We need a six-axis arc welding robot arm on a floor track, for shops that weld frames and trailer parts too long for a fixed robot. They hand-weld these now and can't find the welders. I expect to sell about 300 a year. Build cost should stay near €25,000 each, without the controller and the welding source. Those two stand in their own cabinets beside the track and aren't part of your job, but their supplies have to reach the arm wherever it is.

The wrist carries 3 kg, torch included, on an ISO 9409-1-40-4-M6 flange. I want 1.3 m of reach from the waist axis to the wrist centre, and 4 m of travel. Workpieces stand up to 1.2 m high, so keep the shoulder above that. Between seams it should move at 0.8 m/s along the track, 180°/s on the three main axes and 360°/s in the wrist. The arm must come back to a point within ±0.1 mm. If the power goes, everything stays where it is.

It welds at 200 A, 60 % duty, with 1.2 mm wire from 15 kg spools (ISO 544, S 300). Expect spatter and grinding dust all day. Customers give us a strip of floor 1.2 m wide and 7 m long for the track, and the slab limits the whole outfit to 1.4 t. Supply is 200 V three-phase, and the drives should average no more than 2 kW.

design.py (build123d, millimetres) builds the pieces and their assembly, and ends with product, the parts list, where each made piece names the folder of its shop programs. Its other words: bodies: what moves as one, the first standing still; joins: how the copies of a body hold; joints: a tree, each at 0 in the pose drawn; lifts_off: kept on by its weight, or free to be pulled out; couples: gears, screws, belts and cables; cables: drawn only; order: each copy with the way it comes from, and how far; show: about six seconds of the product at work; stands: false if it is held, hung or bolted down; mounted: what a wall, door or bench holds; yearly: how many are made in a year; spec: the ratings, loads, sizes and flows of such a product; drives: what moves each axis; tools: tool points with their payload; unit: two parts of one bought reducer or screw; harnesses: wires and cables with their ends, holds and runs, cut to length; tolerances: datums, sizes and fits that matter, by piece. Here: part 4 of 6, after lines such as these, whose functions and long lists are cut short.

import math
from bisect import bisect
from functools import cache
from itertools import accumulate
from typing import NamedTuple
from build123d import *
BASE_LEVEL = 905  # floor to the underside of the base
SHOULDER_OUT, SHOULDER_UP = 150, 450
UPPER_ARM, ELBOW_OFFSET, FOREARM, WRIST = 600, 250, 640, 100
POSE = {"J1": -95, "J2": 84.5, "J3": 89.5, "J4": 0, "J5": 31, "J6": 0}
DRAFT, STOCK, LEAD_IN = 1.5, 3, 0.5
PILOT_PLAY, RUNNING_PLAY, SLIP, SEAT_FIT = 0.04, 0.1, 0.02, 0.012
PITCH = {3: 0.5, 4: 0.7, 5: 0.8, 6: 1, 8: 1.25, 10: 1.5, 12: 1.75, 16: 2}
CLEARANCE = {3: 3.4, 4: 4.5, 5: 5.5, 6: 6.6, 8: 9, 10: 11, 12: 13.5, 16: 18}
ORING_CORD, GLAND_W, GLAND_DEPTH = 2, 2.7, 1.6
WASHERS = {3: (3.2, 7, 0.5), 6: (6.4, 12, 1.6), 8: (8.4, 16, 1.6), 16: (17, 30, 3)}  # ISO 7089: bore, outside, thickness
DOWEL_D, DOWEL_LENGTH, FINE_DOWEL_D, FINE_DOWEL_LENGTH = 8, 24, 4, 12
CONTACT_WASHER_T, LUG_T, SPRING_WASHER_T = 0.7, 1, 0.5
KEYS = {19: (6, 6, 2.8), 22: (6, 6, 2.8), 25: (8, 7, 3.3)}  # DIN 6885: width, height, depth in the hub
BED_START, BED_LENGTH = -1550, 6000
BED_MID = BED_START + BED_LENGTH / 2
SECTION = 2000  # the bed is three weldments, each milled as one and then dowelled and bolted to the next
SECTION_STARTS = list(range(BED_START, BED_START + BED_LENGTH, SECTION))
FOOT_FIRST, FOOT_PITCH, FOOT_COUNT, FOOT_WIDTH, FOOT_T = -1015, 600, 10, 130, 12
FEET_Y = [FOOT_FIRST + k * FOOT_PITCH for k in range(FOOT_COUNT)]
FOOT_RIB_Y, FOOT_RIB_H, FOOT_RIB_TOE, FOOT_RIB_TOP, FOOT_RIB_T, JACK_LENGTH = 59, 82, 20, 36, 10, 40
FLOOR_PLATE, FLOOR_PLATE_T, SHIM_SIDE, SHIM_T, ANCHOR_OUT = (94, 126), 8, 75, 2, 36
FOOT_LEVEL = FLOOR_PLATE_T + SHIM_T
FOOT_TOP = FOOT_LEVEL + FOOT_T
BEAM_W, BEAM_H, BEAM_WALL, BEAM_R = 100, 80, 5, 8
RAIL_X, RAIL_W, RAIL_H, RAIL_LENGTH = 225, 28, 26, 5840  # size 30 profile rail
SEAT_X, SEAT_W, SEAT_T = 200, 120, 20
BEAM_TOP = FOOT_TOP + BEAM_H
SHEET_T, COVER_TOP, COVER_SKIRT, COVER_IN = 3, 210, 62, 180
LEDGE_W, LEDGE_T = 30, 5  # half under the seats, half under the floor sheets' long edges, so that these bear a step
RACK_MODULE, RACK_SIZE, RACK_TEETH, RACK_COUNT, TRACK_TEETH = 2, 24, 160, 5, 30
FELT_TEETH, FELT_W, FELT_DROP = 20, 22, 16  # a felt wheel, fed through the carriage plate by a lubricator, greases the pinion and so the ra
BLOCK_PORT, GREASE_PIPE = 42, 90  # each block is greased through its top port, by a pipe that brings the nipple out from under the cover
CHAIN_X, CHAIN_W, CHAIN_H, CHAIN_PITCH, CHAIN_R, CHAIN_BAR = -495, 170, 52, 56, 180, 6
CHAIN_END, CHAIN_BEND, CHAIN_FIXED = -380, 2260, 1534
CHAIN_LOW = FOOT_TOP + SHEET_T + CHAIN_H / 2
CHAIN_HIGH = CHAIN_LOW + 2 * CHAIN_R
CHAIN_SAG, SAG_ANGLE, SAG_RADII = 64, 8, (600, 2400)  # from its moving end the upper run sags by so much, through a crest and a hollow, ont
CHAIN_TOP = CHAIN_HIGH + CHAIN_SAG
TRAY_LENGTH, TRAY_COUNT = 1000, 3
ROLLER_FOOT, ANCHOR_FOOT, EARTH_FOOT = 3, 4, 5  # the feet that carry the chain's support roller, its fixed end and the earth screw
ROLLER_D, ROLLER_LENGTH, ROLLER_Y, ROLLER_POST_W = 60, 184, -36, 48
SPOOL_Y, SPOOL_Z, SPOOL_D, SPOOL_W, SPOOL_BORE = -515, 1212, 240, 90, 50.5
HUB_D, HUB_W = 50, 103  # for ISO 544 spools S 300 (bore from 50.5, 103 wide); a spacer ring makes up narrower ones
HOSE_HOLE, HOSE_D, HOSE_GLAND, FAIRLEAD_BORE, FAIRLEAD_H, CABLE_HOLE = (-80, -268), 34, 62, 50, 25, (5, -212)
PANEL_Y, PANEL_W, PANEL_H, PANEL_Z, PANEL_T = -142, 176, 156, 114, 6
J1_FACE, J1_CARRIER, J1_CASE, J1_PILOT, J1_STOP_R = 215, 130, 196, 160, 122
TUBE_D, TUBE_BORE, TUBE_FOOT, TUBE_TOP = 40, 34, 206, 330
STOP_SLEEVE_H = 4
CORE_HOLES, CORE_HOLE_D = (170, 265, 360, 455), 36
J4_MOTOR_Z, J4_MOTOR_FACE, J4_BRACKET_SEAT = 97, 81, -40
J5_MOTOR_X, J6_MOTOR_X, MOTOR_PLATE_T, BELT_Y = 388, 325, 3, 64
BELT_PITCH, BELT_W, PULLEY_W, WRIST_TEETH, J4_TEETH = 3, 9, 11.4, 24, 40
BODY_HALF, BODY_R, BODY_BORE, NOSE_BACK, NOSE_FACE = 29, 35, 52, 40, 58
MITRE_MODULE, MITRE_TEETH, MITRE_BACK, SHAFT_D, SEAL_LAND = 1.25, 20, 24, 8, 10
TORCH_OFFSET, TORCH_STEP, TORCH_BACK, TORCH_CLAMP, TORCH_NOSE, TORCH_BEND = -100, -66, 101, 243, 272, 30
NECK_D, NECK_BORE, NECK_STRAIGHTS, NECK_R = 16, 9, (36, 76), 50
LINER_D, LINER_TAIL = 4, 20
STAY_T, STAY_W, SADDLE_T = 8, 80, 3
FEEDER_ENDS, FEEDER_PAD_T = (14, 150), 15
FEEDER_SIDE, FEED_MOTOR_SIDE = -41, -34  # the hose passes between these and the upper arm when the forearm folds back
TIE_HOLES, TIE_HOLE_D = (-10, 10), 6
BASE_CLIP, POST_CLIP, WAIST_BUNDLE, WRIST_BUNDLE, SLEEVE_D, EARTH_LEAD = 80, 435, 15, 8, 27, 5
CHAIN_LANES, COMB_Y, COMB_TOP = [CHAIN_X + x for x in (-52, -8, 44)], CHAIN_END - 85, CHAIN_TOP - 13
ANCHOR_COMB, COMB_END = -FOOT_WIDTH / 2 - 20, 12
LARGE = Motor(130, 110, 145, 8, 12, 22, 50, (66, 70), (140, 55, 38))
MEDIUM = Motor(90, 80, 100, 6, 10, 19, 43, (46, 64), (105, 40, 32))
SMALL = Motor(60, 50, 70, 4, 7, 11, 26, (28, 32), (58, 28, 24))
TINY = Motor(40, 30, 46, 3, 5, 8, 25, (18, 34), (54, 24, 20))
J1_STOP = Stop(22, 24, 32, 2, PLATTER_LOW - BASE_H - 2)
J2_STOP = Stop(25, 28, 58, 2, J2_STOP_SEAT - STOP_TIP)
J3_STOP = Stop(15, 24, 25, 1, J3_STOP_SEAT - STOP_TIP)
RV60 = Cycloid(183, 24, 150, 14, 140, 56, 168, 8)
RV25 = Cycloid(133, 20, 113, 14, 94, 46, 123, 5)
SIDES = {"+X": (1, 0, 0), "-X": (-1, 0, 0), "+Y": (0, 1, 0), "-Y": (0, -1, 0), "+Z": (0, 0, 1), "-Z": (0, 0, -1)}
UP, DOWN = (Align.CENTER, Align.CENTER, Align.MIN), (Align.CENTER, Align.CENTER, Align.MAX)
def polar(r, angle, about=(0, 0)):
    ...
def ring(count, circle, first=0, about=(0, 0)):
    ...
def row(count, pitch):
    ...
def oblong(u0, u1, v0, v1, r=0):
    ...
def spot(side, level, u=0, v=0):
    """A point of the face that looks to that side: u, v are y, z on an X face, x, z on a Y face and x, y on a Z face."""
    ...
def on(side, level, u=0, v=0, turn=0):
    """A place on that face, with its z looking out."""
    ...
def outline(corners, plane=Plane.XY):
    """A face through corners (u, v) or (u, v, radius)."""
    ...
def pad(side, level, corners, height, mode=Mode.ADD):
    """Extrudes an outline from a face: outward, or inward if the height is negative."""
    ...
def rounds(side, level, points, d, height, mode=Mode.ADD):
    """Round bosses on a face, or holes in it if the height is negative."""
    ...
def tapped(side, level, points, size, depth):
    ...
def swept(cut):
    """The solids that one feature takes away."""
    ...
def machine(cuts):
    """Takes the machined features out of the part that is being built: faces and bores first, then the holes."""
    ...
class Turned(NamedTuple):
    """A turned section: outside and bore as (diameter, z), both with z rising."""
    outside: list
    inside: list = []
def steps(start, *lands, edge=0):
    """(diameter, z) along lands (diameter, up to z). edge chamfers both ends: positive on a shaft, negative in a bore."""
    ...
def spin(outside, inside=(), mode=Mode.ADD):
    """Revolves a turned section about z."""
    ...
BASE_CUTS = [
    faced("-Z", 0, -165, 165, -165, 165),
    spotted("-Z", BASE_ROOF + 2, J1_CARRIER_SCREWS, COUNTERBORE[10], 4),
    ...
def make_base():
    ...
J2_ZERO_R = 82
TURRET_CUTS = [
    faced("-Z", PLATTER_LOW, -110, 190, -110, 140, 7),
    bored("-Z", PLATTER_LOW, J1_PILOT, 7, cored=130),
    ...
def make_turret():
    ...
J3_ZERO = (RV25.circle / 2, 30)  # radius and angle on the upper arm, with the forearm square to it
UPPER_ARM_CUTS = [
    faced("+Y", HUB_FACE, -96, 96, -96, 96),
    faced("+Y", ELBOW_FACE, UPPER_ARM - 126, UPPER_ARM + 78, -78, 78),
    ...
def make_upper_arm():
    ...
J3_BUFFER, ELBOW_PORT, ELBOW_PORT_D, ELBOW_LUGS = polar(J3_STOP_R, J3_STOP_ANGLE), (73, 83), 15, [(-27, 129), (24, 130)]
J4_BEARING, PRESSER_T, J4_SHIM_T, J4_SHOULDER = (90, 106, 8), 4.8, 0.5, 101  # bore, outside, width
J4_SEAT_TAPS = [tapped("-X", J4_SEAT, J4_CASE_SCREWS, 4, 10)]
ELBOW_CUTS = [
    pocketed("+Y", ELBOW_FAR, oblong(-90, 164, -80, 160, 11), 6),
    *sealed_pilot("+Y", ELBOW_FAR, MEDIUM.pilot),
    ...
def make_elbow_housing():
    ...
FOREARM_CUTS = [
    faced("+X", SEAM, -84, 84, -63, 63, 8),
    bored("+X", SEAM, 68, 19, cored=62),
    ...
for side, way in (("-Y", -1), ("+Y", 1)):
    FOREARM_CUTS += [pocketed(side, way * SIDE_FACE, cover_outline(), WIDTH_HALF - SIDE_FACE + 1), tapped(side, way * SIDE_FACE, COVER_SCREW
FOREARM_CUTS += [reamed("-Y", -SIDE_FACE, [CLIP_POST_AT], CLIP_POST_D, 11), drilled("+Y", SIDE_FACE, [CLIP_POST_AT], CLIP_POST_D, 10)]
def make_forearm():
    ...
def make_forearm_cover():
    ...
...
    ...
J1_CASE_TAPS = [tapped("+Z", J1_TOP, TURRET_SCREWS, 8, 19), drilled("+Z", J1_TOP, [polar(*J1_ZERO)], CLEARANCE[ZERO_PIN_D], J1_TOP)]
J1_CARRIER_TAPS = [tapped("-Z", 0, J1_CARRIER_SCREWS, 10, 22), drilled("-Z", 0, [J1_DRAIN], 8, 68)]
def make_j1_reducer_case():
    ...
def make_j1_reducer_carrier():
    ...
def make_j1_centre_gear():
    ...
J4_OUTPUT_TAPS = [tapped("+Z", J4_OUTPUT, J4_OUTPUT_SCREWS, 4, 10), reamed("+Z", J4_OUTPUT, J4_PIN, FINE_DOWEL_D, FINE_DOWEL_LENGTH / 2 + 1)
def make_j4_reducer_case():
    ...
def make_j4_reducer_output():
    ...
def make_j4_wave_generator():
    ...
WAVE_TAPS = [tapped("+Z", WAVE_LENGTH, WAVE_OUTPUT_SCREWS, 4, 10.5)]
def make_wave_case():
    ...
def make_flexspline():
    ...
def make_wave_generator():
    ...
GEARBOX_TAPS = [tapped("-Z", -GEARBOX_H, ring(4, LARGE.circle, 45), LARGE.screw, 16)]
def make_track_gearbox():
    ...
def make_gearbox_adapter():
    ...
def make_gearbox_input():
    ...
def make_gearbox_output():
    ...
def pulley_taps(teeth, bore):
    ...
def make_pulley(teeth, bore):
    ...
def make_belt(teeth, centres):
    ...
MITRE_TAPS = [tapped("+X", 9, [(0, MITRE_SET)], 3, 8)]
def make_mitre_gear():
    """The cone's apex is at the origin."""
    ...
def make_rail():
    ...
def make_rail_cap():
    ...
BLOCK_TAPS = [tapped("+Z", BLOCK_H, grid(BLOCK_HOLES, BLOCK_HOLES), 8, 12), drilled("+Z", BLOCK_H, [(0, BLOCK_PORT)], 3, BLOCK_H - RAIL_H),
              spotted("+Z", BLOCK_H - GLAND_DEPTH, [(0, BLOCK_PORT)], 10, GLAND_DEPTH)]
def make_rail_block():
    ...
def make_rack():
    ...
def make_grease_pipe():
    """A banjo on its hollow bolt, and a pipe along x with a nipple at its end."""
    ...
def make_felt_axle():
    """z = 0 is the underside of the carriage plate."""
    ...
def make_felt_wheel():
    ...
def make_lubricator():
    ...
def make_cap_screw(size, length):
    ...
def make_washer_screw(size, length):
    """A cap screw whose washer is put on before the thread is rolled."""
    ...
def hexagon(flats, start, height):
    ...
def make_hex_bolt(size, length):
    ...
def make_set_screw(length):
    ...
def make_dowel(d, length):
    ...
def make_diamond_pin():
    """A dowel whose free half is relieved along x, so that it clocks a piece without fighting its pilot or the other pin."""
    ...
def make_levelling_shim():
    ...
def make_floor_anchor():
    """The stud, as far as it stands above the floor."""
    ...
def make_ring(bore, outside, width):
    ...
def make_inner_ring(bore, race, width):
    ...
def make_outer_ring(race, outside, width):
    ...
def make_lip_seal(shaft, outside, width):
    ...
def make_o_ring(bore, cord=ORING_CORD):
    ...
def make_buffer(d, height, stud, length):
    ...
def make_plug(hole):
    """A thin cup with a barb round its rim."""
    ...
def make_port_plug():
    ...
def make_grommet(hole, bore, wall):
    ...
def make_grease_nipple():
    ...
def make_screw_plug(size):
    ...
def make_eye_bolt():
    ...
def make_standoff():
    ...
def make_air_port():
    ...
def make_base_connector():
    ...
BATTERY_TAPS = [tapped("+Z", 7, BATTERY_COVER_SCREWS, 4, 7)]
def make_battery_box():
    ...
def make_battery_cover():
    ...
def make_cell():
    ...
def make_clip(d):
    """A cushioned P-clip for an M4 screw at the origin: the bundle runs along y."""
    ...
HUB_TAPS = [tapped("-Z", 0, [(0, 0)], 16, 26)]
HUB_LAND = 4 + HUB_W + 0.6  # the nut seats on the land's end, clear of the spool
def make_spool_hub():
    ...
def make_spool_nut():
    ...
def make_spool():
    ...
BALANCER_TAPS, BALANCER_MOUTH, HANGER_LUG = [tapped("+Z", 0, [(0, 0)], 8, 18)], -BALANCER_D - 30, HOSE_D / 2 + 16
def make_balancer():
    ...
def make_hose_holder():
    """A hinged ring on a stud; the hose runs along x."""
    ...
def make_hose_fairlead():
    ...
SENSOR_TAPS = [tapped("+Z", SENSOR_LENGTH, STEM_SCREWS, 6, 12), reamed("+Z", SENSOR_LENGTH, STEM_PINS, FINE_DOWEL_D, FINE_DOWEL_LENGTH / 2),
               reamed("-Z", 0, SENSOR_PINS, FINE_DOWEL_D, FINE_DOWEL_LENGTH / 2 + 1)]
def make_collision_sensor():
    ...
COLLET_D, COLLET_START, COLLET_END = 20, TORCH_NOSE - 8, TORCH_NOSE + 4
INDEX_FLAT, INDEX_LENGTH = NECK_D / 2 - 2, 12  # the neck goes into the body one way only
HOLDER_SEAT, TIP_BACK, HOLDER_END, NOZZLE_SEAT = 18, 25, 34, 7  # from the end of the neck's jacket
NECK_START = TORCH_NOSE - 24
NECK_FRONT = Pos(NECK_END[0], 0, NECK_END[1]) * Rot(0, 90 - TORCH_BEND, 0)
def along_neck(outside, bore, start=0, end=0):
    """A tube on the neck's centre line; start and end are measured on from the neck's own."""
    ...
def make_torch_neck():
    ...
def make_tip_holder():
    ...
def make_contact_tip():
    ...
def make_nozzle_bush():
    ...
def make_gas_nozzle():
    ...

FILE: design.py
def make_torch_body():
    ribs = [(d, z + 12 * k) for k in range(4) for d, z in ((31, 140), (34, 142), (34, 148), (31, 150))]
    with BuildPart() as part:
        spin([(30, TORCH_BACK), (35, TORCH_BACK + 3), (35, 124), (31, 126), *ribs, (36, 192), (36, 214), (27, 232), *steps(TORCH_CLAMP, (27, TORCH_CLAMP), (TORCH_GRIP, COLLET_START - 1), (COLLET_D, TORCH_NOSE))[1:]])
        rounds("+Z", TORCH_NOSE, [(0, 0)], NECK_D, NECK_START - TORCH_NOSE)
        rounds("+Z", NECK_START, [(0, 0)], LINER_D, -LINER_TAIL)
        pad("+Z", NECK_START, oblong(-5.5, 5.5, INDEX_FLAT + 0.01, NECK_D / 2 + 0.5), INDEX_LENGTH)
        pad("+X", COLLET_D / 2 - 0.5, oblong(-(FINE_DOWEL_D + SLIP) / 2, (FINE_DOWEL_D + SLIP) / 2, TORCH_CLAMP + 1, TORCH_NOSE), 3, Mode.SUBTRACT)
    return part.part


def make_collet_nut():
    with BuildPart() as part:
        hexagon(24, COLLET_START, COLLET_END - COLLET_START)
        spin(steps(COLLET_START, (COLLET_D, TORCH_NOSE + 2), (NECK_D, COLLET_END)), mode=Mode.SUBTRACT)
    return part.part


FEEDER_LEVEL = STAY_LEVEL + STAY_T + FEEDER_PAD_T
FEEDER_TAPS = [tapped("-Z", FEEDER_LEVEL, FEEDER_SCREWS, 6, 10)]
FEEDER_TOP, FEED_MOTOR_AT, OUTLET_AT, OUTLET_TILT, TORCH_PLUG_ENDS = 392, (62, 424), (128, FEED_MOTOR_SIDE + 42, 422), 18, (32, 148)
FEEDER_INLETS = {"wire": (-26, 343), "current": (0, 346), "gas": (-20, 378), "motor": (58, 366), "control": (28, 368)}
FEEDER_OUTLETS, FEEDER_OUTLET_H = {"gas": (-22, 352), "sense": (6, 378)}, 12
OUTLET = Pos(OUTLET_AT) * Rot(0, 90 - OUTLET_TILT, 0)
# The drive leans with its outlet: x runs along the wire from the outlet's root, z toward the pressure knobs.
FEED_DRIVE = Pos(OUTLET_AT[0], 0, OUTLET_AT[2]) * Rot(0, -OUTLET_TILT, 0)
ROLL_COVER_LEVEL, PRESSURE_KNOBS = 28, [(-71, y) for y in (0, 26)]
KNOB_SEAT, VALVE_PORT = 56, (138, FEED_MOTOR_SIDE + 8)
FEED_MOTOR_STUDS = [(36, 13), (110, 13)]
FEEDER_TOP_TAPS = [tapped("+Z", FEEDER_TOP, [VALVE_PORT], 10, 10), tapped("+Z", FEEDER_TOP, FEED_MOTOR_STUDS, 6, 10)]
KNOB_TAPS = tapped("+Z", ROLL_COVER_LEVEL, PRESSURE_KNOBS, 6, 10)


def make_wire_feeder():
    back, front = FEEDER_ENDS
    low = FEEDER_LEVEL + 8
    with BuildPart() as part:
        pad("+Y", FEEDER_SIDE, oblong(back, front, low, FEEDER_TOP, 6), 120)
        fillet(part.faces().filter_by(Axis.Y).edges(), 4)
        pad("+Y", FEEDER_SIDE + 10, oblong(back - 1, front + 1, low - 1, FEEDER_TOP + 1), 1.5, Mode.SUBTRACT)
        pad("+Y", FEEDER_SIDE + 9, oblong(back + 1.5, front - 1.5, low + 1.5, FEEDER_TOP - 1.5, 5), 4)
        pad("+Y", FEEDER_SIDE + 4, oblong(back, front, FEEDER_LEVEL, low + 2), 90)
        pad("-Y", FEEDER_SIDE, oblong(back + 6, back + 88, 362, 386, 3), 2)
        pad("-Y", FEEDER_SIDE - 2, oblong(back + 9, back + 85, 365, 383, 2), -1, Mode.SUBTRACT)
        pad("-Y", FEEDER_SIDE, oblong(back + 6, back + 36, low + 5, 358, 2), -1.5, Mode.SUBTRACT)
        lid_screws = [(back + 46, low + 10), (front - 10, low + 10), (front - 10, FEEDER_TOP - 10)]
        rounds("-Y", FEEDER_SIDE, lid_screws, 7, 2)
        rounds("-Y", FEEDER_SIDE - 2, lid_screws, 3, -1.5)
        for side, face, ports, d, height in (("-X", back, FEEDER_INLETS, 16, back), ("+X", front, FEEDER_OUTLETS, 10, FEEDER_OUTLET_H)):
            rounds(side, face, ports.values(), d, height)
            for port in ports.values():
                pad(side, face, ring(6, d + 5, 0, port), 5)
        machine(FEEDER_TAPS + FEEDER_TOP_TAPS)
    return part.part


def make_feed_motor():
    """The motor with its ribbed gear case and the plate of the feed rolls."""
    side, ears = FEED_MOTOR_SIDE, [polar(35, a, FEED_MOTOR_AT) for a in (0, 135, 215)]
    case = [(22, FEEDER_TOP + 6, 4), (30, FEEDER_TOP), (122, FEEDER_TOP), (132, 410), (123, 438, 3), (110, 444), (28, 440, 8), (14, 428, 6)]
    with BuildPart() as part:
        rounds("+Y", side, [FEED_MOTOR_AT], 60, 140)
        fillet(part.edges().filter_by(GeomType.CIRCLE), 3)
        pad("+Y", side + 21, case, 52)
        for d, height in ((42, 2), (24, 5), (10, 7)):
            rounds("-Y", side, [FEED_MOTOR_AT], d, height)
        rounds("+Y", side + 8, ears, 13, 16)
        rounds("-Y", side + 8, ears, 7, 4)
        rounds("-Y", side + 4, ears, 3, -3)
        for rib in ([(88, 404), (90, 400), (122, 424), (120, 428)], [(92, 432), (92, 436), (121, 433), (121, 429)], [(112, 395), (116, 395), (123, 424), (119, 424)]):
            pad("-Y", side + 21, rib, 7)
        rounds("-Z", FEEDER_TOP, FEED_MOTOR_STUDS, 6, 8)
        with Locations(OUTLET):
            Cylinder(14, 24)
            Cylinder(8, 12, align=UP, mode=Mode.SUBTRACT)
        add(FEED_DRIVE * Pos(-110, -20, ROLL_COVER_LEVEL) * Solid.make_box(120, 66, 30), mode=Mode.SUBTRACT)
        add([FEED_DRIVE * hole for hole in swept(KNOB_TAPS)], mode=Mode.SUBTRACT)
    return part.part


def make_roll_cover():
    """The pressure arms of the feed rolls under their cover, in the frame of the drive."""
    with BuildPart() as part:
        pad("+Y", -19, oblong(-82, -5, ROLL_COVER_LEVEL, KNOB_SEAT, 3), 64)
        pad("-Y", -19, oblong(-62, -10, KNOB_SEAT - 12, KNOB_SEAT - 4, 2), -2, Mode.SUBTRACT)
        rounds("-Y", -19, [(-13, ROLL_COVER_LEVEL + 7)], 7, 2)
        pad("+X", -5, centred(24, 5, 1, (13, KNOB_SEAT - 14)), 5)
        rounds("-Z", ROLL_COVER_LEVEL, PRESSURE_KNOBS, 6, 8)
        for x, y in PRESSURE_KNOBS:
            rounds("+Z", KNOB_SEAT, [(x, y)], 10, 5)
            rounds("+Z", KNOB_SEAT + 5, [(x, y)], 18, 26)
            rounds("+Z", KNOB_SEAT + 31, ring(8, 19, 0, (x, y)), 4, -15)
    return part.part


def make_outlet_nipple():
    with BuildPart() as part:
        hexagon(21, 12, 9)
        spin(steps(2, (16, TORCH_PLUG_ENDS[0] - 5), (26, TORCH_PLUG_ENDS[0] + 10), edge=LEAD_IN))
    return part.part


def make_gas_valve():
    """A solenoid valve on its threaded stem."""
    with BuildPart() as part:
        hexagon(16, 0, 5)
        spin(steps(-8, (10, 4), (19, 19), (8, 23), edge=LEAD_IN))
    return part.part


def make_torch_plug():
    start, end = TORCH_PLUG_ENDS
    with BuildPart() as part:
        spin([(32, start), (36, start + 2), (36, start + 30), (33, start + 34), (32, end - 38), (35, end - 36), (35, end - 4), (30, end)])
        rounds("-Z", start, [(0, 0)], 26, -10)
    return part.part


def make_nut(size, flats, height):
    with BuildPart() as part:
        hexagon(flats, 0, height)
        rounds("+Z", height, [(0, 0)], size, -height)
    return part.part


def chain_line():
    """The chain's pitch line as (y, z), from its moving end to its fixed end, and the y at which the upper run has sagged out."""
    crest, hollow = SAG_RADII
    slope = (CHAIN_SAG - (crest + hollow) * (1 - math.cos(math.radians(SAG_ANGLE)))) / math.sin(math.radians(SAG_ANGLE))
    with BuildLine(mode=Mode.PRIVATE) as line:
        over = JernArc((CHAIN_END, CHAIN_TOP), (1, 0), crest, -SAG_ANGLE)
        down = PolarLine(over @ 1, slope, -SAG_ANGLE)
        out = JernArc(down @ 1, down % 1, hollow, SAG_ANGLE)
        upper = Line(out @ 1, (CHAIN_BEND, CHAIN_HIGH))
        bend = JernArc(upper @ 1, (1, 0), CHAIN_R, -180)
        Line(bend @ 1, (CHAIN_FIXED, CHAIN_LOW))
    return line.wire(), (out @ 1).X


CHAIN_LINE, SAG_END = chain_line()
CHAIN_PINS = [CHAIN_LINE @ (1 - k * CHAIN_PITCH / CHAIN_LINE.length) for k in range(int(CHAIN_LINE.length / CHAIN_PITCH), -1, -1)]
CHAIN_LINKS = [Pos((a + b) / 2) * Rot(0, 0, math.degrees(math.atan2((b - a).Y, (b - a).X))) for a, b in zip(CHAIN_PINS, CHAIN_PINS[1:])]


def make_energy_chain():
    h, left, right, cheek = CHAIN_H / 2, CHAIN_X - CHAIN_W / 2, CHAIN_X + CHAIN_W / 2, 10
    pins = [(p.X, p.Y) for p in CHAIN_PINS]
    web = centred(CHAIN_PITCH - 12, CHAIN_H - 8)
    with BuildPart() as part:
        for x in (left, right - cheek):
            rounds("+X", x, pins, CHAIN_H, cheek)
            extrude([Plane.YZ.offset(x + 3) * link * outline(web) for link in CHAIN_LINKS], cheek - 6, dir=(1, 0, 0))
            pad("+X", x + 2, oblong(CHAIN_END - 62, pins[0][0], CHAIN_SHELF + 2, CHAIN_TOP + h - 3, 3), cheek - 4)
        bars = [Plane.YZ.offset(left + 5) * link * outline(oblong(-10, 10, way * (h - CHAIN_BAR), way * (h - 1))) for link in CHAIN_LINKS for way in (1, -1)]
        extrude(bars, CHAIN_W - 10, dir=(1, 0, 0))
        for side, face in (("-X", left), ("+X", right)):
            rounds(side, face, pins, 22, -1.5)
        pad("+Z", CHAIN_SHELF, oblong(left + 3, right - 3, CHAIN_END - 60, CHAIN_END), 5)
        rounds("+Z", CHAIN_SHELF + 5, CHAIN_SCREWS, CLEARANCE[6], -5)
        pad("-Z", COMB_TOP, oblong(left + 3, right - 3, COMB_Y - 10, CHAIN_END - 55), 5)
        rounds("+Z", COMB_TOP, [(lane + x, COMB_Y) for lane in CHAIN_LANES for x in TIE_HOLES], TIE_HOLE_D, -5)
    return part.part


def make_chain_anchor():
    """The chain's fixed end, with y = 0 on its foot: a sole with a comb for the cable ties, and two cheeks that take the last link's pivots."""
    half, reach = CHAIN_W / 2 + 1, CHAIN_FIXED - FEET_Y[ANCHOR_FOOT]
    cheek = [(-FOOT_WIDTH / 2, FOOT_TOP), (50, FOOT_TOP), (60, CHAIN_LOW - 18), (reach + 18, CHAIN_LOW - 18, 17), (reach + 18, CHAIN_LOW + 18, 17), (-20, CHAIN_LOW + 18, 10)]
    with BuildPart() as part:
        pad("+Z", FOOT_TOP, oblong(CHAIN_X - 132, CHAIN_X + 132, ANCHOR_COMB - COMB_END, -10, 4), SHEET_T)
        pad("+Z", FOOT_TOP, oblong(CHAIN_X - half, CHAIN_X + half, -10, 50), SHEET_T)
        pad("+X", CHAIN_X + half, cheek, SHEET_T)
        pad("-X", CHAIN_X - half, cheek, SHEET_T)
        rounds("+Z", FOOT_TOP + SHEET_T, CHAIN_MOUNT_SCREWS, 7, -SHEET_T)
        rounds("+Z", FOOT_TOP + SHEET_T, [(lane + x, ANCHOR_COMB) for lane in CHAIN_LANES for x in TIE_HOLES], TIE_HOLE_D, -SHEET_T)
        rounds("+X", CHAIN_X + half + SHEET_T, [(reach, CHAIN_LOW)], 18, -2 * (half + SHEET_T))
    return part.part


ROLLER_AXLE_D, ROLLER_TAPS = 15, [tapped("-Z", 0, [(0, 0)], 8, 16), tapped("+Z", ROLLER_LENGTH, [(0, 0)], 8, 16)]


def make_roller_axle():
    return turned(Turned(steps(0, (ROLLER_AXLE_D, 16.1), (22, ROLLER_LENGTH - 16.1), (ROLLER_AXLE_D, ROLLER_LENGTH), edge=LEAD_IN)), ROLLER_TAPS)


def make_support_roller():
    bore, end = ROLLER_AXLE_D + RUNNING_PLAY, ROLLER_LENGTH - 3
    return turned(Turned(steps(3, (ROLLER_D, end), edge=2), steps(3, (bore, 16), (ROLLER_D - 6, ROLLER_LENGTH - 16), (bore, end))))


# ================================================================ list of pieces
YELLOW, BLACK, WHITE, GREY, RED = "#f0d838 paint", "#17181a paint", "#e6e6e0 paint", "#4a4d4a paint", "#d8262a plastic"
# The links of A356 go to an outside heat treater for T6 between foundry and mill.
IRON, ALLOY, S235, SHEET, C45, AL = "cast iron", "aluminium A356", "mild steel S235", "steel DC01", "steel C45", "aluminium 6061-T6"
GEAR_STEEL, LAMINATE, ACETAL, NBR = "case-hardening steel 16MnCr5", "phenolic laminate", "acetal (POM)", "rubber NBR"
PIECES, SHAPES = {}, {}


def threads(cuts):
    return [{"male": False, "d": c.d, "pitch": PITCH[c.d], "from": spot(c.side, c.level, *p), "to": list(Vector(spot(c.side, c.level, *p)) - Vector(SIDES[c.side]) * c.depth)}
            for c in cuts if c.kind == "tap" for p in c.points]


def thread(d, start, end, male=True, pitch=None, at=(Pos(0, 0, 0),)):
    return [{"male": male, "d": d, "pitch": pitch or PITCH[d], "from": list((p * Pos(0, 0, start)).position), "to": list((p * Pos(0, 0, end)).position)} for p in at]


def made(name, maker, material, finish, cuts=(), more=()):
    SHAPES[name] = (maker,)
    PIECES[name] = {"folder": name.lower().replace(" ", "_"), "material": material, "finish": finish, "threads": threads(cuts) + list(more)}


def bought(name, shape, what, finish=None, grams=None, tapping=(), material=None):
    SHAPES[name] = shape if isinstance(shape, tuple) else (shape,)
    PIECES[name] = {word: value for word, value in (("bought", what), ("finish", finish), ("grams", grams), ("threads", tapping), ("material", material)) if value}


made("Floor plate", make_floor_plate, S235, BLACK)
made("Bed foot", make_bed_foot, S235, WHITE, BED_FOOT_CUTS)
made("Foot rib", make_foot_rib, S235, WHITE)
made("Bed beam", make_bed_beam, S235, WHITE, BEAM_CUTS)
made("Rail seat", make_rail_seat, S235, WHITE, RAIL_SEAT_TAPS)
RACK_SEATS = {"Near rack seat": make_near_rack_seat, "Middle rack seat": make_middle_rack_seat, "Far rack seat": make_far_rack_seat}
for (name, maker), taps in zip(RACK_SEATS.items(), RACK_SEAT_TAPS):
    made(name, maker, S235, WHITE, taps)
made("Cross plate", make_cross_plate, S235, WHITE, CROSS_PLATE_CUTS)
made("Joint plate", make_joint_plate, S235, WHITE, JOINT_PLATE_CUTS)
made("Floor ledge", make_floor_ledge, S235, WHITE)
made("Floor sheet", make_floor_sheet, S235, WHITE)
made("End plate", make_end_plate, S235, WHITE, END_PLATE_CUTS)
made("Chain tray", make_chain_tray, S235, WHITE)
made("Rail cover", make_rail_cover, S235, WHITE)
made("Carriage plate", make_carriage_plate, S235, WHITE, SLED_CUTS)
made("Striker plate", make_striker_plate, S235, WHITE)
made("Motor guard", make_motor_guard, S235, WHITE)
made("Jack block", make_jack_block, S235, WHITE, JACK_BLOCK_CUTS)
made("Carriage riser", make_carriage_riser, S235, WHITE)
made("Carriage deck", make_carriage_deck, S235, WHITE, DECK_CUTS)
made("Chain arm", make_chain_arm, S235, WHITE, CHAIN_ARM_CUTS)
made("Roller post", make_roller_post, S235, WHITE)
made("End washer", make_end_washer, S235, "blackened steel")
made("Pedestal foot", make_pedestal_foot, S235, BLACK)
made("Pedestal column", make_pedestal_column, S235, BLACK, COLUMN_CUTS)
made("Cable stay", make_cable_stay, S235, BLACK)
made("Cable saddle", make_cable_saddle, S235, BLACK)
made("Pedestal top", make_pedestal_top, S235, BLACK, PEDESTAL_TOP_CUTS)
made("Mast foot", make_mast_foot, S235, BLACK)
made("Mast", make_mast, S235, BLACK)
made("Mast gusset", make_mast_gusset, S235, BLACK)
made("Spool bracket", make_spool_bracket, S235, BLACK)
made("Wire guide", make_wire_guide, ACETAL, "#dcc49c plastic", WIRE_GUIDE_CUTS)
made("Jib bush", make_jib_bush, ACETAL, "black plastic")
made("Jib pin", make_jib_pin, S235, BLACK)
made("Jib", make_jib, S235, BLACK)
made("Base", make_base, IRON, GREY, BASE_CUTS)

made("Connector plate", make_connector_plate, S235, GREY, PANEL_CUTS)
made("Panel gasket", make_panel_gasket, NBR, "black rubber")
made("Backup board", make_backup_board, "FR4", "green")
made("Base bracket", make_base_bracket, SHEET, "zinc steel", BASE_BRACKET_CUTS)
made("Cable tube", make_cable_tube, C45, "blackened steel")
made("Tube cap", make_tube_cap, ACETAL, "white plastic")
made("Stop post", make_stop_post, C45, "blackened steel")
made("Shoulder stop", make_shoulder_stop, C45, "blackened steel")
made("Elbow stop", make_elbow_stop, C45, "blackened steel")
made("Turret", make_turret, IRON, YELLOW, TURRET_CUTS)
made("J1 pinion", make_j1_pinion, GEAR_STEEL, "steel")
made("Harness post", make_harness_post, SHEET, "zinc steel", HARNESS_POST_CUTS)
made("Hood", make_hood, SHEET, YELLOW)
made("Hood side", make_hood_side, SHEET, YELLOW)
made("Upper arm", make_upper_arm, ALLOY, YELLOW, UPPER_ARM_CUTS)
made("Arm channel", make_arm_channel, SHEET, YELLOW)
made("Hose pad", make_hose_pad, S235, YELLOW, HOSE_PAD_CUTS)
made("Elbow housing", make_elbow_housing, ALLOY, YELLOW, ELBOW_CUTS + J4_SEAT_TAPS)
made("Elbow lid", make_elbow_lid, SHEET, YELLOW)
made("Elbow gasket", make_elbow_gasket, NBR, "black rubber")
made("Back lid", make_back_lid, S235, BLACK)
made("Back gasket", make_back_gasket, NBR, "black rubber")
made("J4 bracket", make_j4_bracket, S235, "zinc steel")
made("J4 flange", make_j4_flange, C45, "blackened steel", J4_FLANGE_TAPS)
made("Presser ring", make_presser_ring, S235, YELLOW)
made("J4 sleeve", make_j4_sleeve, ACETAL, "white plastic")
made("Forearm", make_forearm, ALLOY, YELLOW, FOREARM_CUTS)
made("Forearm cover", make_forearm_cover, ALLOY, YELLOW)
made("Forearm gasket", make_forearm_gasket, NBR, "black rubber")
made("Motor plate", make_motor_plate, S235, "zinc steel", MOTOR_PLATE_CUTS)
made("Clip post", make_clip_post, AL, "aluminium", CLIP_POST_CUTS)
made("Wrist housing", make_wrist_housing, ALLOY, YELLOW, WRIST_HOUSING_CUTS)
made("Wrist cover", make_wrist_cover, ALLOY, YELLOW, WRIST_COVER_CUTS)
made("Wrist gasket", make_wrist_gasket, NBR, "black rubber")
made("J5 shaft", make_j5_shaft, C45, "steel", J5_SHAFT_TAP)
made("J5 spacer", make_j5_spacer, C45, "steel")
made("J5 bearing cap", make_j5_bearing_cap, AL, "aluminium")
made("Wrist body", make_wrist_body, ALLOY, YELLOW, WRIST_BODY_CUTS)
made("Trunnion", make_trunnion, AL, "aluminium")
made("Bearing retainer", make_bearing_retainer, SHEET, "zinc steel")
made("Bearing spacer", make_bearing_spacer, AL, "aluminium")
made("Bearing disc", make_bearing_disc, SHEET, "zinc steel")
made("Cross shaft", make_cross_shaft, C45, "steel")
made("J6 shaft", make_j6_shaft, C45, "steel", J6_SHAFT_TAP)
made("Tool flange", make_tool_flange, C45, "blackened steel", TOOL_FLANGE_CUTS)
made("Torch insulator", make_torch_insulator, LAMINATE, "#4a3626 plastic", INSULATOR_CUTS)
made("Torch bracket", make_torch_bracket, S235, "#c4a878 paint", TORCH_BRACKET_CUTS)
made("Torch clamp", make_torch_clamp, AL, "#c4a878 paint", TORCH_COLLAR_CUTS)
made("Feeder saddle", make_feeder_saddle, S235, BLACK)
made("Hose stay", make_hose_stay, S235, BLACK, STAY_CUTS)
made("Feeder pad", make_feeder_pad, LAMINATE, "black plastic", FEEDER_PAD_CUTS)
made("Hose clamp", make_hose_clamp, ACETAL, "#e6d8bc plastic")

MOTORS = {
    "Large motor": (LARGE, "AC servomotor 200 V 1.8 kW 5.7 N m 5000 rpm, with 24 V brake 8 N m and absolute encoder", (4700, 2200, 1500, 300)),
    "Medium motor": (MEDIUM, "AC servomotor 200 V 1 kW 3.2 N m 5000 rpm, with 24 V brake 3.5 N m and absolute encoder", (2200, 1050, 750, 200)),
    "Small motor": (SMALL, "AC servomotor 200 V 200 W 0.64 N m 6000 rpm, with 24 V brake 1.3 N m and absolute encoder", (640, 230, 350, 80)),
    "Wrist motor": (TINY, "AC servomotor 200 V 100 W 0.32 N m 6000 rpm, with 24 V brake 0.35 N m and absolute encoder", (290, 110, 160, 40)),
}
for motor, (frame, rating, masses) in MOTORS.items():
    flange_taps = [tapped("+Z", 0, ring(4, frame.circle, 45), frame.screw, frame.flange)] if frame is SMALL else []
    bought(f"{motor} stator", (make_motor_stator, frame), rating, BLACK, masses[0], threads(flange_taps))
    bought(f"{motor} rotor", (make_motor_rotor, frame), rating, "steel", masses[1], threads(shaft_end(frame.reach)) if frame.shaft in KEYS else ())
    bought(f"{motor} brake", (make_motor_brake, frame), rating, BLACK, masses[2])
    bought(f"{motor} encoder", (make_motor_encoder, frame), rating, RED, masses[3])

GEARBOX = "planetary gearbox size 115, 10:1, 150 N m, with slotted flange for rack drives"
J1_UNIT = "hollow cycloidal reducer RV-C type, 35:1, 490 N m, with angular-contact bearing pair and lip seal"
J2_UNIT = "cycloidal reducer RV-60N class, 121:1, 600 N m, with angular-contact bearing pair and lip seal"
J3_UNIT = "cycloidal reducer RV-25N class, 108:1, 245 N m, with angular-contact bearing pair and lip seal"
ROLL_UNIT = "hollow-shaft strain wave reducer size 20, 50:1, sealed, with crossed roller bearing"
WRIST_UNIT = "strain wave reducer size 17, 50:1, sealed, with crossed roller bearing"
bought("Track gearbox", make_track_gearbox, GEARBOX, "#c8281e paint", 4200)
bought("Gearbox adapter", make_gearbox_adapter, GEARBOX, BLACK, 1500, threads(GEARBOX_TAPS))
bought("Gearbox input", make_gearbox_input, GEARBOX, "steel", 500)
bought("Gearbox output", make_gearbox_output, GEARBOX, "steel", 2000, threads(shaft_end(GEARBOX_REACH)))
bought("J1 reducer case", make_j1_reducer_case, J1_UNIT, BLACK, 5200, threads(J1_CASE_TAPS))
bought("J1 reducer carrier", make_j1_reducer_carrier, J1_UNIT, "steel", 6400, threads(J1_CARRIER_TAPS))
bought("J1 centre gear", make_j1_centre_gear, J1_UNIT, "steel", 1500)
bought("J2 reducer case", (make_cycloid_case, RV60, (0, J2_ZERO_R)), J2_UNIT, YELLOW, 3300)
bought("J2 reducer carrier", (make_cycloid_carrier, RV60, LARGE, RV60_TAPS), J2_UNIT, "steel", 5600, threads(RV60_TAPS))
bought("J2 input gear", (make_cycloid_input, LARGE, 108), J2_UNIT, "steel", 550)
bought("J3 reducer case", (make_cycloid_case, RV25, polar(J3_ZERO[0], -J3_ZERO[1])), J3_UNIT, YELLOW, 1900)
bought("J3 reducer carrier", (make_cycloid_carrier, RV25, MEDIUM, RV25_TAPS), J3_UNIT, "steel", 1900, threads(RV25_TAPS))
bought("J3 input gear", (make_cycloid_input, MEDIUM, 142), J3_UNIT, "steel", 620)
bought("J4 reducer case", make_j4_reducer_case, ROLL_UNIT, "blackened steel", 480)
bought("J4 reducer output", make_j4_reducer_output, ROLL_UNIT, "steel", 600, threads(J4_OUTPUT_TAPS))
bought("J4 wave generator", make_j4_wave_generator, ROLL_UNIT, "steel", 260)
bought("Wrist reducer case", make_wave_case, WRIST_UNIT, "blackened steel", 420)
bought("Wrist flexspline", make_flexspline, WRIST_UNIT, "steel", 180, threads(WAVE_TAPS))
bought("Wrist wave generator", make_wave_generator, WRIST_UNIT, "steel", 70)
bought("Wrist pulley", (make_pulley, WRIST_TEETH, SHAFT_D), "toothed pulley HTD 3M, 24 teeth, D-bore 8", "aluminium", 12, threads(pulley_taps(WRIST_TEETH, SHAFT_D)))
bought("J4 motor pulley", (make_pulley, J4_TEETH, SMALL.shaft), "toothed pulley HTD 3M, 40 teeth, D-bore 11", "aluminium", 32, threads(pulley_taps(J4_TEETH, SMALL.shaft)))
bought("J4 input pulley", (make_pulley, J4_TEETH, 28), "toothed pulley HTD 3M, 40 teeth, D-bore 28", "aluminium", 16, threads(pulley_taps(J4_TEETH, 28)))
for axis, count, centres in (("J4", J4_TEETH, ELBOW_OFFSET - J4_MOTOR_Z), ("J5", WRIST_TEETH, FOREARM - J5_MOTOR_X), ("J6", WRIST_TEETH, FOREARM - J6_MOTOR_X)):
    bought(f"{axis} belt", (make_belt, count, centres), f"toothed belt HTD {2 * centres + count * BELT_PITCH}-3M-{BELT_W}, 3 mm pitch", "black rubber", material="rubber CR")
bought("Mitre gear", make_mitre_gear, "hardened mitre bevel gear, module 1.25, 20 teeth, D-bore 8", "steel", 28, threads(MITRE_TAPS))
for number, (bore, outside, width), race in ((686, (6, 13, 5), 8.2), (688, (8, 16, 5), 10.6), (6810, (50, 65, 7), 57), (9008, J4_BEARING, 97)):
    label = ("sealed slim crossed roller bearing RA9008" if number == 9008 else f"sealed ball bearing {number}-2RS C3") + f", {bore} x {outside} x {width}"
    bought(f"Bearing {number} inner ring", (make_inner_ring, bore, race, width), label, "steel", material="bearing steel 100Cr6")
    bought(f"Bearing {number} outer ring", (make_outer_ring, race, outside, width), label, "steel", material="bearing steel 100Cr6")
bought("Tube seal", (make_lip_seal, TUBE_D, 52, 7), "lip seal 40 x 52 x 7", "black rubber", 12, material=NBR)
bought("Bearing shim", (make_ring, J4_SHOULDER, J4_BEARING[1] - 0.2, J4_SHIM_T), "steel shim ring 101 x 105.8, picked from 0.3 to 0.7 in steps of 0.02", "steel", 3)
for name in ("Cross shaft seal", "J6 shaft seal"):
    bought(name, (make_lip_seal, SEAL_LAND, 16, 4), f"lip seal {SEAL_LAND} x 16 x 4", "black rubber", 1, material=NBR)
for seat, bore in (("J1", J1_PILOT - 4), ("J2", RV60.pilot - 4), ("J3", RV25.pilot - 4), ("Trunnion", BODY_BORE - 4), ("Large motor", LARGE.pilot), ("Medium motor", MEDIUM.pilot),
                   ("Flexspline", BORE_SEAL_D - 4), ("Block", 6)):
    bought(f"{seat} O-ring", (make_o_ring, bore), f"ORING {bore}x{ORING_CORD}", "black rubber", material=NBR)
bought("Nose O-ring", (make_o_ring, NOSE_RING, NOSE_CORD), f"ORING {NOSE_RING}x{NOSE_CORD}", "black rubber", material=NBR)
bought("Bonded washer", (make_ring, 4.1, 7.2, BONDED_SEAL_T), "bonded sealing washer M4, 4.1 x 7.2 x 1, steel with a nitrile lip", "zinc steel", 0.2)

GUIDE = "profile rail guide size 30 (HGR30 rail, HGH30CA blocks)"
bought("Rail", make_rail, GUIDE, "steel", 26100)
bought("Rail block", make_rail_block, GUIDE, "steel", 880, threads(BLOCK_TAPS))
bought("Rail cap", make_rail_cap, "press-in cap C8 for the screw holes of a profile rail", "black plastic", 0.8, material=ACETAL)
bought("Grease pipe", make_grease_pipe, f"banjo grease extension M6, {GREASE_PIPE} long, with nipple DIN 71412", "zinc steel", 28, thread(6, 0, -8))
FELT_UNIT = f"felt lubricating pinion, module {RACK_MODULE}, {FELT_TEETH} teeth, on its hollow axle M8"
bought("Felt wheel axle", make_felt_axle, FELT_UNIT, "steel", 55, thread(8, 0, -8))
bought("Felt wheel", make_felt_wheel, FELT_UNIT, "#d8d2b8 plastic", 10, material="felt")
bought("Lubricator", make_lubricator, "single-point lubricator 125 ml, gas-driven, with stem M10", "white plastic", 210, thread(10, 0, -8))
RACK_SET = "rack and pinion set, module 2, hardened and ground: racks 24 x 24 x 1005, pinion of 30 teeth"
bought("Rack", make_rack, RACK_SET, "blackened steel", 4100)
bought("Track pinion", (pinion, TRACK_PINION), RACK_SET, "steel", 570)
bought("Floor anchor", make_floor_anchor, "bonded floor anchor M16", "zinc steel", 91, thread(16, ANCHOR_OUT, -FOOT_TOP))
bought("Levelling shim", make_levelling_shim, f"pack of slotted machine shims {SHIM_SIDE} x {SHIM_SIDE}, slot 21, made up to suit", "steel", material="stainless steel 304")
bought("Track buffer", (make_buffer, 80, 120, 12, FOOT_T), "cellular polyurethane crane buffer 80 x 120 with M12 stud", "#d8d2b8 plastic", 450, thread(12, 0, -FOOT_T))
STOPS = {"Stop post": J1_STOP, "Shoulder stop": J2_STOP, "Elbow stop": J3_STOP}
for name, stop in STOPS.items():
    sizes = (stop.shank - 4.5, stop.shank + 2, STOP_SLEEVE_H)
    bought(f"{name} sleeve", (make_ring, *sizes), "urethane buffer bush {} x {} x {}, 95 Shore A".format(*sizes), "black plastic", material="TPU")
bought("Core plug", (make_plug, CORE_HOLE_D), f"barbed push-in plug for a {CORE_HOLE_D} mm hole", "black plastic", 3, material="LDPE")
PIECES["Core plug"]["flexible"] = True
bought("Port plug", make_port_plug, f"push-in rubber blanking plug for a {ELBOW_PORT_D} mm hole", "black rubber", material=NBR)
for name, sizes in (("Lid grommet", (30, 7, LID_T)), ("Entry grommet", (34, SLEEVE_D, 7))):
    bought(name, (make_grommet, *sizes), "split grommet {} x {} x {}".format(*sizes), "black rubber", material=NBR)
for name, d in (("Cable clip", WAIST_BUNDLE), ("Wrist clip", WRIST_BUNDLE), ("Sleeve clip", SLEEVE_D), ("Earth clip", EARTH_LEAD)):
    bought(name, (make_clip, d), f"cushioned P-clip DIN 3016, {d} x 9", "zinc steel", 1 + round(d / 3))
bought("Grease nipple", make_grease_nipple, "grease nipple DIN 71412 A M6", "zinc steel", 4, thread(6, 0, -6))
for name, size in (("Screw plug", 8), ("Drain plug", 12)):
    bought(name, (make_screw_plug, size), f"sealed screw plug M{size}", "blackened steel", size * size // 12, thread(size, 0, -8))
bought("Eye bolt", make_eye_bolt, "lifting eye bolt DIN 580 M8", "zinc steel", 55, thread(8, 0, -13))
bought("Standoff", make_standoff, "hexagon standoff M3 x 10, male and female", "brass", 2, thread(3, 0, -PANEL_T) + thread(3, STANDOFF, 3, male=False))
bought("Air port", make_air_port, "air coupling, blanked, M6", "brass", 25, thread(6, 0, -PANEL_T))
bought("Base connector", make_base_connector, "modular heavy-duty panel socket size 24 B, 250 V: 12 contacts 40 A, 12 contacts 10 A, 50 signal contacts", "#8a8d90 paint", 280)
BATTERY = "panel battery box for 4 AA cells, 6 V, with cover and lead"
bought("Battery box", make_battery_box, BATTERY, "black plastic", 60, threads(BATTERY_TAPS))
bought("Battery cover", make_battery_cover, "cover of the battery box, with contacts", "black plastic", 14)
bought("Cell", make_cell, "CELL AA")
SET_SCREWS = {4: "Set screw, thread lock", 3: "Short set screw, thread lock"}
for length, name in SET_SCREWS.items():
    bought(name, (make_set_screw, length), f"ISO4026 M3x{length}")
bought("Washer M16", (make_ring, *WASHERS[16]), "ISO7089 M16")
bought("Contact washer", (make_ring, 6.4, 11, CONTACT_WASHER_T), "serrated lock washer DIN 6798 A 6.4", "zinc steel", 0.4)
bought("Spring washer", (make_ring, 6.4, 12, SPRING_WASHER_T), "DIN137 M6")
bought("Wide washer", (make_ring, 4.3, 12, 1), "washer ISO 7093 M4", "zinc steel", 0.8)
bought("Jack nut", (make_nut, 6, 10, 5.2), "ISO4032 M6")
bought("Lock nut", (make_nut, 12, 18, 10.8), "ISO4032 M12")
bought("Anchor nut", (make_nut, 16, 24, 14.8), "ISO4032 M16")

HUB, SPOOL = "insulated spool hub with drag brake, for ISO 544 spools S 300", "spool of coppered welding wire 1.2 mm, 15 kg"
FEEDER = "robot wire feeder, four rolls, with 24 V 80 W motor and gas valve"
bought("Spool hub", make_spool_hub, HUB, "black plastic", 450, threads(HUB_TAPS))
bought("Spool hub nut", make_spool_nut, "hand nut M36 x 3 of the spool hub", "black plastic", 30, thread(36, 0, 18, male=False, pitch=3))
bought("Spool spacer", (make_ring, SPOOL_BORE, 58, HUB_W - SPOOL_W), "spacer ring of the spool hub", "black plastic", 9)
PIECES["Spool hub"]["threads"] += thread(36, HUB_LAND, HUB_LAND + 17, pitch=3)
bought("Spool", make_spool, SPOOL, "white plastic", 650)
bought("Welding wire coil", (make_ring, 110, SPOOL_D - 12, SPOOL_W - 10), SPOOL, "copper", 15000)
bought("Diamond pin", make_diamond_pin, f"diamond locating pin {FINE_DOWEL_D} x {FINE_DOWEL_LENGTH}, hardened, shank m6", "steel", 1)
bought("Balancer", make_balancer, "spring balancer 1.5 to 3 kg with 2.5 m of cord", "black plastic", 800, threads(BALANCER_TAPS))
bought("Hose holder", make_hose_holder, "hinged hose holder 35 with M8 stud", "black plastic", 35, thread(8, 0, -7))
bought("Hose fairlead", make_hose_fairlead, f"bell-mouthed press-in hose fairlead {FAIRLEAD_BORE} x {HOSE_GLAND}", "black plastic", material=ACETAL)
bought("Wire feeder", make_wire_feeder, FEEDER, "#2c3246 paint", 1900, threads(FEEDER_TAPS + FEEDER_TOP_TAPS))
bought("Feed motor", make_feed_motor, FEEDER, "aluminium", 1900, thread(16, 12, 0, male=False, at=[OUTLET]) + thread(6, 0, -8, at=[Pos(*p, FEEDER_TOP) for p in FEED_MOTOR_STUDS])
       + thread(6, 0, -10, male=False, at=[FEED_DRIVE * Pos(*p, ROLL_COVER_LEVEL) for p in PRESSURE_KNOBS]))
bought("Feed roll cover", make_roll_cover, FEEDER, "#22283a plastic", 200, thread(6, 0, -8, at=[Pos(*p, ROLL_COVER_LEVEL) for p in PRESSURE_KNOBS]))
bought("Outlet nipple", make_outlet_nipple, FEEDER, "brass", 110, thread(16, 12, 2) + thread(26, TORCH_PLUG_ENDS[0], TORCH_PLUG_ENDS[0] + 10, pitch=2))
bought("Gas valve", make_gas_valve, FEEDER, "#55585e paint", 40, thread(10, 0, -8))
bought("Torch plug", make_torch_plug, "central torch plug of the torch cable", "black plastic", 220, thread(26, TORCH_PLUG_ENDS[0], TORCH_PLUG_ENDS[0] + 10, male=False, pitch=2))
bought("Collision sensor", make_collision_sensor, "torch collision sensor with break contact 24 V", "#45484a paint", 480, threads(SENSOR_TAPS))
TORCH_UNIT = "air-cooled robot torch body 350 A, with keyway, and with collet clamp, index flat and gas seal for a 16 mm neck"
bought("Torch body", make_torch_body, TORCH_UNIT, "#16222e plastic", 400, thread(COLLET_D, COLLET_START, TORCH_NOSE, pitch=1))
bought("Collet nut", make_collet_nut, "insulated collet clamp nut of the torch body", "black plastic", 20, thread(COLLET_D, COLLET_START, TORCH_NOSE + 2, male=False, pitch=1))
NECK_UNIT = f"robot swan neck 350 A, {TORCH_BEND} degrees: copper tube insulated in a steel jacket, with index flat and a cemented ceramic nozzle seat"
bought("Torch neck", make_torch_neck, NECK_UNIT, "#7a6650 paint", 170,
       [{"male": False, "d": 10, "pitch": 1, "from": (NECK_FRONT * Pos(0, 0, HOLDER_SEAT)).position, "to": (NECK_FRONT * Pos(0, 0, HOLDER_SEAT - 12)).position}])
bought("Nozzle bush", make_nozzle_bush, NECK_UNIT, "#4a3626 paint", 9, thread(16, HOLDER_SEAT, NOZZLE_SEAT, pitch=1), "ceramic")
bought("Tip holder", make_tip_holder, "brass contact tip holder M10 x 1 to M6, with gas holes and spanner flats", "brass", 10,
       thread(10, HOLDER_SEAT, HOLDER_SEAT - 9, pitch=1) + thread(6, HOLDER_END, TIP_BACK - 1, male=False))
bought("Contact tip", make_contact_tip, "contact tip M6 for 1.2 mm wire, CuCrZr, with spanner flats", "copper", 11, thread(6, HOLDER_END, TIP_BACK))
bought("Gas nozzle", make_gas_nozzle, "copper gas nozzle M16 x 1, bore 15", "#3a3028 paint", 48, thread(16, NOZZLE_SEAT, HOLDER_SEAT + 2, male=False, pitch=1), "copper")
bought("Neck liner", (along_neck, LINER_D, 1.6, -LINER_TAIL, TIP_BACK), "coiled steel liner 1.6 x 4 for 1.2 mm welding wire", "steel", 12)
CHAIN, ROLLER = f"energy chain {CHAIN_H} x {CHAIN_W}, pitch {CHAIN_PITCH}, radius {CHAIN_R}, with steel end brackets and tie combs", "support roller 60 x 178 on ball bearings, axle tapped M8"
bought("Energy chain", make_energy_chain, CHAIN, "black plastic", 11000, material="PA6-GF30")
bought("Chain anchor", make_chain_anchor, CHAIN, "zinc steel", 1200)
bought("Roller axle", make_roller_axle, ROLLER, "zinc steel", 480, threads(ROLLER_TAPS))
bought("Support roller", make_support_roller, ROLLER, "black plastic", 260)


BASE = Pos(0, 0, BASE_LEVEL)

TURRET = BASE * Rot(0, 0, 90 + POSE["J1"])
ARM = TURRET * Pos(SHOULDER_OUT, 0, SHOULDER_UP) * Rot(0, POSE["J2"] - 90, 0)
HOUSING = ARM * Pos(UPPER_ARM, 0, 0) * Rot(0, POSE["J3"], 0)
ROLL_AXIS = HOUSING * Pos(0, 0, ELBOW_OFFSET)
FORE = ROLL_AXIS * Rot(POSE["J4"], 0, 0)
HAND = FORE * Pos(FOREARM, 0, 0) * Rot(0, POSE["J5"], 0)
TOOL = HAND * Rot(POSE["J6"], 0, 0)
FLOOR, UPRIGHT, FLIP = Pos(0, 0, 0), Rot(90, 0, 0), Rot(180, 0, 0)


def point(frame, *p):
    return [round(v, 3) for v in (frame * Pos(*p)).position]


def toward(frame, way):
    way = SIDES.get(way, way)
    return [round(v, 6) for v in (frame * Pos(*way)).position - frame.position]


# ================================================================ copies, in their order of assembly
PLACES, BODIES, JOINS, ORDER = {}, {}, [], []
BENCH = [ORDER]


def place(name, body, at):
    PLACES.setdefault(name, []).append(at)
    copy = f"{name}-{len(PLACES[name])}"
    BODIES.setdefault(body, []).append(copy)
    return copy


def step(copies, frame=FLOOR, way="+Z", travel=150, **words):
    BENCH[-1].append({"put": list(copies), **(words or {"from": toward(frame, way), "travel": travel})})
    return copies


def put(name, body, places, way="+Z", travel=150, frame=None, **joins):
    """Copies come in from that side of the frame (their own, if none is given); weld="Post-1" and the like join them."""
    places = places if isinstance(places, list) else [places]
    copies = step([place(name, body, at) for at in places], frame or places[0], way, travel)
    JOINS.extend([copy, other, how] for copy in copies for how, others in joins.items() for other in ([others] if isinstance(others, str) else others))
    return copies


def screws(body, frame, side, level, points, size, length, travel=None, hexagon_head=False, lock=True):
    name = f"{'Bolt' if hexagon_head else 'Cap screw'} M{size}x{length}" + (", thread lock" if lock else "")
    bought(name, (make_hex_bolt if hexagon_head else make_cap_screw, size, length), f"ISO{4017 if hexagon_head else 4762} M{size}x{length}", "zinc steel" if hexagon_head else "blackened steel")
    return put(name, body, [frame * on(side, level, *p) for p in points], travel=travel or length + 30)


def screws_on_washers(body, frame, side, level, points, size, length, travel=None):
    """For heads that bear on plastic, on cast metal or over a slot."""
    name, t = f"Cap screw M{size}x{length} with washer, thread lock", WASHERS[size][2]
    bought(name, (make_washer_screw, size, length), f"socket cap screw M{size} x {length}, 12.9, with captive hardened washer, DIN 6900", "blackened steel",
           tapping=thread(size, -t, -length), material="bolt steel 23MnB4")
    put(name, body, [frame * on(side, level, *p) * Pos(0, 0, t) for p in points], travel=travel or length + 30)


def dowels(body, frame, side, level, points, into, d=DOWEL_D, length=DOWEL_LENGTH, out=None):
    """Pins pressed into a face; half of each stands out, unless out says how much."""
    name = f"Dowel {d}x{length}"
    bought(name, (make_dowel, d, length), f"ISO2338 {d}x{length}")
    return put(name, body, [frame * on(side, level, *p) * Pos(0, 0, (out or length / 2) - length) for p in points], travel=length + 15, press=into)


def put_diamond_pin(body, at, into):
    put("Diamond pin", body, at * Pos(0, 0, -FINE_DOWEL_LENGTH / 2), travel=FINE_DOWEL_LENGTH + 15, press=into)


def put_earth_screw(body, at):
    """On a pad that is masked from the paint: serrated washer, the lead's ring lug, spring washer and screw. Gives the screw, and the face under the lug."""
    lug = at * Pos(0, 0, CONTACT_WASHER_T)
    put("Contact washer", body, at, travel=20)
    start_group()
    screw = screws(body, lug, "+Z", LUG_T + SPRING_WASHER_T, [(0, 0)], 6, 12, lock=False)[0]
    put("Spring washer", body, lug * Pos(0, 0, LUG_T), "-Z", 20)
    end_group(f"earth screw {len(PLACES['Spring washer'])}", lug, "+Z", 30)
    return screw, lug


def start_group():
    BENCH.append([])


def end_group(name, *way, **words):
    BENCH[-2].append({"group": name, "steps": BENCH.pop()})
    step(["@" + name], *way, **words)


def put_motor(name, body, rotor, at):
    return step([place(f"{name} {part}", rotor if part == "rotor" else body, at) for part in ("stator", "rotor", "brake", "encoder")], at, "-Z")[:2]


def put_sealed_motor(name, body, rotor, at):
    motor = put_motor(name, body, rotor, at)
    put(f"{name} O-ring", body, at * Pos(0, 0, GLAND_DEPTH / 2))
    return motor


def put_bearing(number, outer, inner, at, way, shaft):
    """The inner ring is pressed on its shaft; the outer ring slides in an H7 seat."""
    rings = step([place(f"Bearing {number} outer ring", outer, at), place(f"Bearing {number} inner ring", inner, at)], at, way, 60)
    JOINS.append([rings[1], shaft, "press"])


def put_set_screw(body, at, shaft, z, side="+X", length=4):
    put(SET_SCREWS[length], body, at * on(side, shaft / 2 + length - 0.5 * (side == "+X"), 0, z), travel=18)


def put_pulley(name, body, at, shaft, way="+Z", screw=4):
    """The set screws end at least 0.5 under the roots of its grooves."""
    pulley = put(name, body, at, way, 60)[0]
    for side in ("+X", "+Y"):
        put_set_screw(body, at, shaft, PULLEY_W / 2, side, screw)
    return pulley


def put_stop(name, body, at, seat):
    pin = put(name, body, at, travel=STOPS[name].depth + 30, press=seat)
    put(f"{name} sleeve", body, at * Pos(0, 0, STOPS[name].height - STOP_SLEEVE_H), travel=30, press=pin)


def put_clip(name, body, at, screw=6, travel=40):
    clip = put(name, body, at, travel=travel)[0]
    screws(body, at, "+Z", 2, [(0, 0)], 4, screw, travel)
    return clip


def put_pinion(name, body, at, gear, **joins):
    put(name, body, at, **joins)
    put("End washer", body, at * Pos(0, 0, gear.face[1]))
    screws(body, at, "+Z", gear.face[1] + END_WASHER_T, [(0, 0)], 5, 16)


# the bed
BED_HALVES = [Pos(0, BED_MID, 0) * Rot(0, 0, angle) for angle in (0, 180)]
BED_ENDS = [half * Pos(0, -BED_LENGTH / 2, 0) for half in BED_HALVES]
BEAM_MID = FOOT_TOP + BEAM_H / 2
TRAY_ENDS = [BED_START + BED_LENGTH - k * TRAY_LENGTH for k in range(TRAY_COUNT)]
put("Floor plate", "bed", [Pos(x, foot, 0) for foot in FEET_Y for x, _ in ANCHORS])
put("Levelling shim", "bed", [Pos(x, foot + y, FLOOR_PLATE_T) * Rot(0, 0, 90) for foot in FEET_Y for x, y in ANCHORS])
for k, (start, rack_seat) in enumerate(zip(SECTION_STARTS, RACK_SEATS)):
    middle, is_first, is_last = Pos(0, start + SECTION / 2, BEAM_MID), start == SECTION_STARTS[0], start == SECTION_STARTS[-1]
    feet_y = [y for y in FEET_Y if 0 < y - start < SECTION]
    start_group()
    beams = put("Bed beam", "bed", middle * Pos(RAIL_X, SECTION / 2, 0) * UPRIGHT, frame=FLOOR)
    feet = put("Bed foot", "bed", [Pos(0, y, FOOT_LEVEL) for y in feet_y], "-Z", weld=beams)
    beams = beams + put("Bed beam", "bed", middle * Rot(0, 0, 180) * Pos(RAIL_X, SECTION / 2, 0) * UPRIGHT, frame=FLOOR, weld=feet)
    for angle, beam in zip((0, 180), beams):
        ribs = put("Foot rib", "bed", [Pos(0, y + FOOT_RIB_Y, FOOT_TOP) * Rot(0, 0, angle) * Pos(0, FOOT_RIB_T / 2, 0) * UPRIGHT for y in feet_y], frame=FLOOR, weld=beam)
        JOINS.extend([rib, foot, "weld"] for rib, foot in zip(ribs, feet))
    cross_plates = [put("Cross plate" if is_plain else "Joint plate", "bed", middle * Pos(0, y + CROSS_T / 2, 0) * UPRIGHT, frame=FLOOR, weld=beams)[0]
                    for y, is_plain in zip(row(3, (SECTION - CROSS_T) / 2), (is_first, True, is_last))]
    for name, x, beam in (("Rail seat", SEAT_X, beams[0]), (rack_seat, -SEAT_X, beams[1])):
        seat = put(name, "bed", on("+Y", start, x, BEAM_TOP + SEAT.h / 2), frame=FLOOR, weld=beam)
        edge = math.copysign(SEAT_X - SEAT_W / 2, x)
        put("Floor ledge", "bed", [on("+Y", start + (SECTION - LEDGE.length) / 2 + y, edge, BEAM_TOP - LEDGE_T / 2) for y in row(2, (SECTION - CROSS_T) / 2)], (-x / SEAT_X, 0, 0), 60, FLOOR, weld=seat)
    if is_first or is_last:
        put("End plate", "bed", BED_ENDS[is_last] * UPRIGHT, weld=beams)
    for end in TRAY_ENDS:
        if 0 < end - start <= SECTION:
            put("Chain tray", "bed", Pos(0, end, 0) * UPRIGHT, frame=FLOOR, weld=[foot for foot, y in zip(feet, feet_y) if 0 < end - y < TRAY_LENGTH])
    if not is_last:
        dowels("bed", middle, "+Y", SECTION / 2, JOINT_PINS, cross_plates[-1])
    end_group(f"bed section {k + 1}", FLOOR, "+Y")
    if not is_first:
        screws("bed", middle, "+Y", CROSS_T - SECTION / 2, JOINT_BOLTS, 12, 55, hexagon_head=True)
        ORDER[-1] = {"put": ORDER[-1]["put"], "path": [[0, 85, 0], [0, 0, 200]]}
        put("Lock nut", "bed", [middle * on("-Y", -CROSS_T - SECTION / 2, *p) for p in JOINT_BOLTS], travel=40)
put("Floor sheet", "bed", [Pos(0, start + SECTION / 2, BEAM_TOP) for start in SECTION_STARTS])
screws_on_washers("bed", FLOOR, "+Z", BEAM_TOP + SHEET_T, [(x, start + SECTION / 2 + y) for start in SECTION_STARTS for x, y in FLOOR_SCREWS], 6, 12)
for name, lift in (("Floor anchor", 0), ("Washer M16", 0), ("Anchor nut", WASHERS[16][2])):
    put(name, "bed", [Pos(x, foot + y, FOOT_TOP + lift) for foot in FEET_Y for x, y in ANCHORS])
put("Lock nut", "bed", [Pos(x, foot + y, FOOT_TOP) for foot in FEET_Y for x, y in JACKS])
screws("bed", FLOOR, "+Z", FLOOR_PLATE_T + JACK_LENGTH, [(x, foot + y) for foot in FEET_Y for x, y in JACKS], 12, JACK_LENGTH, hexagon_head=True, lock=False)
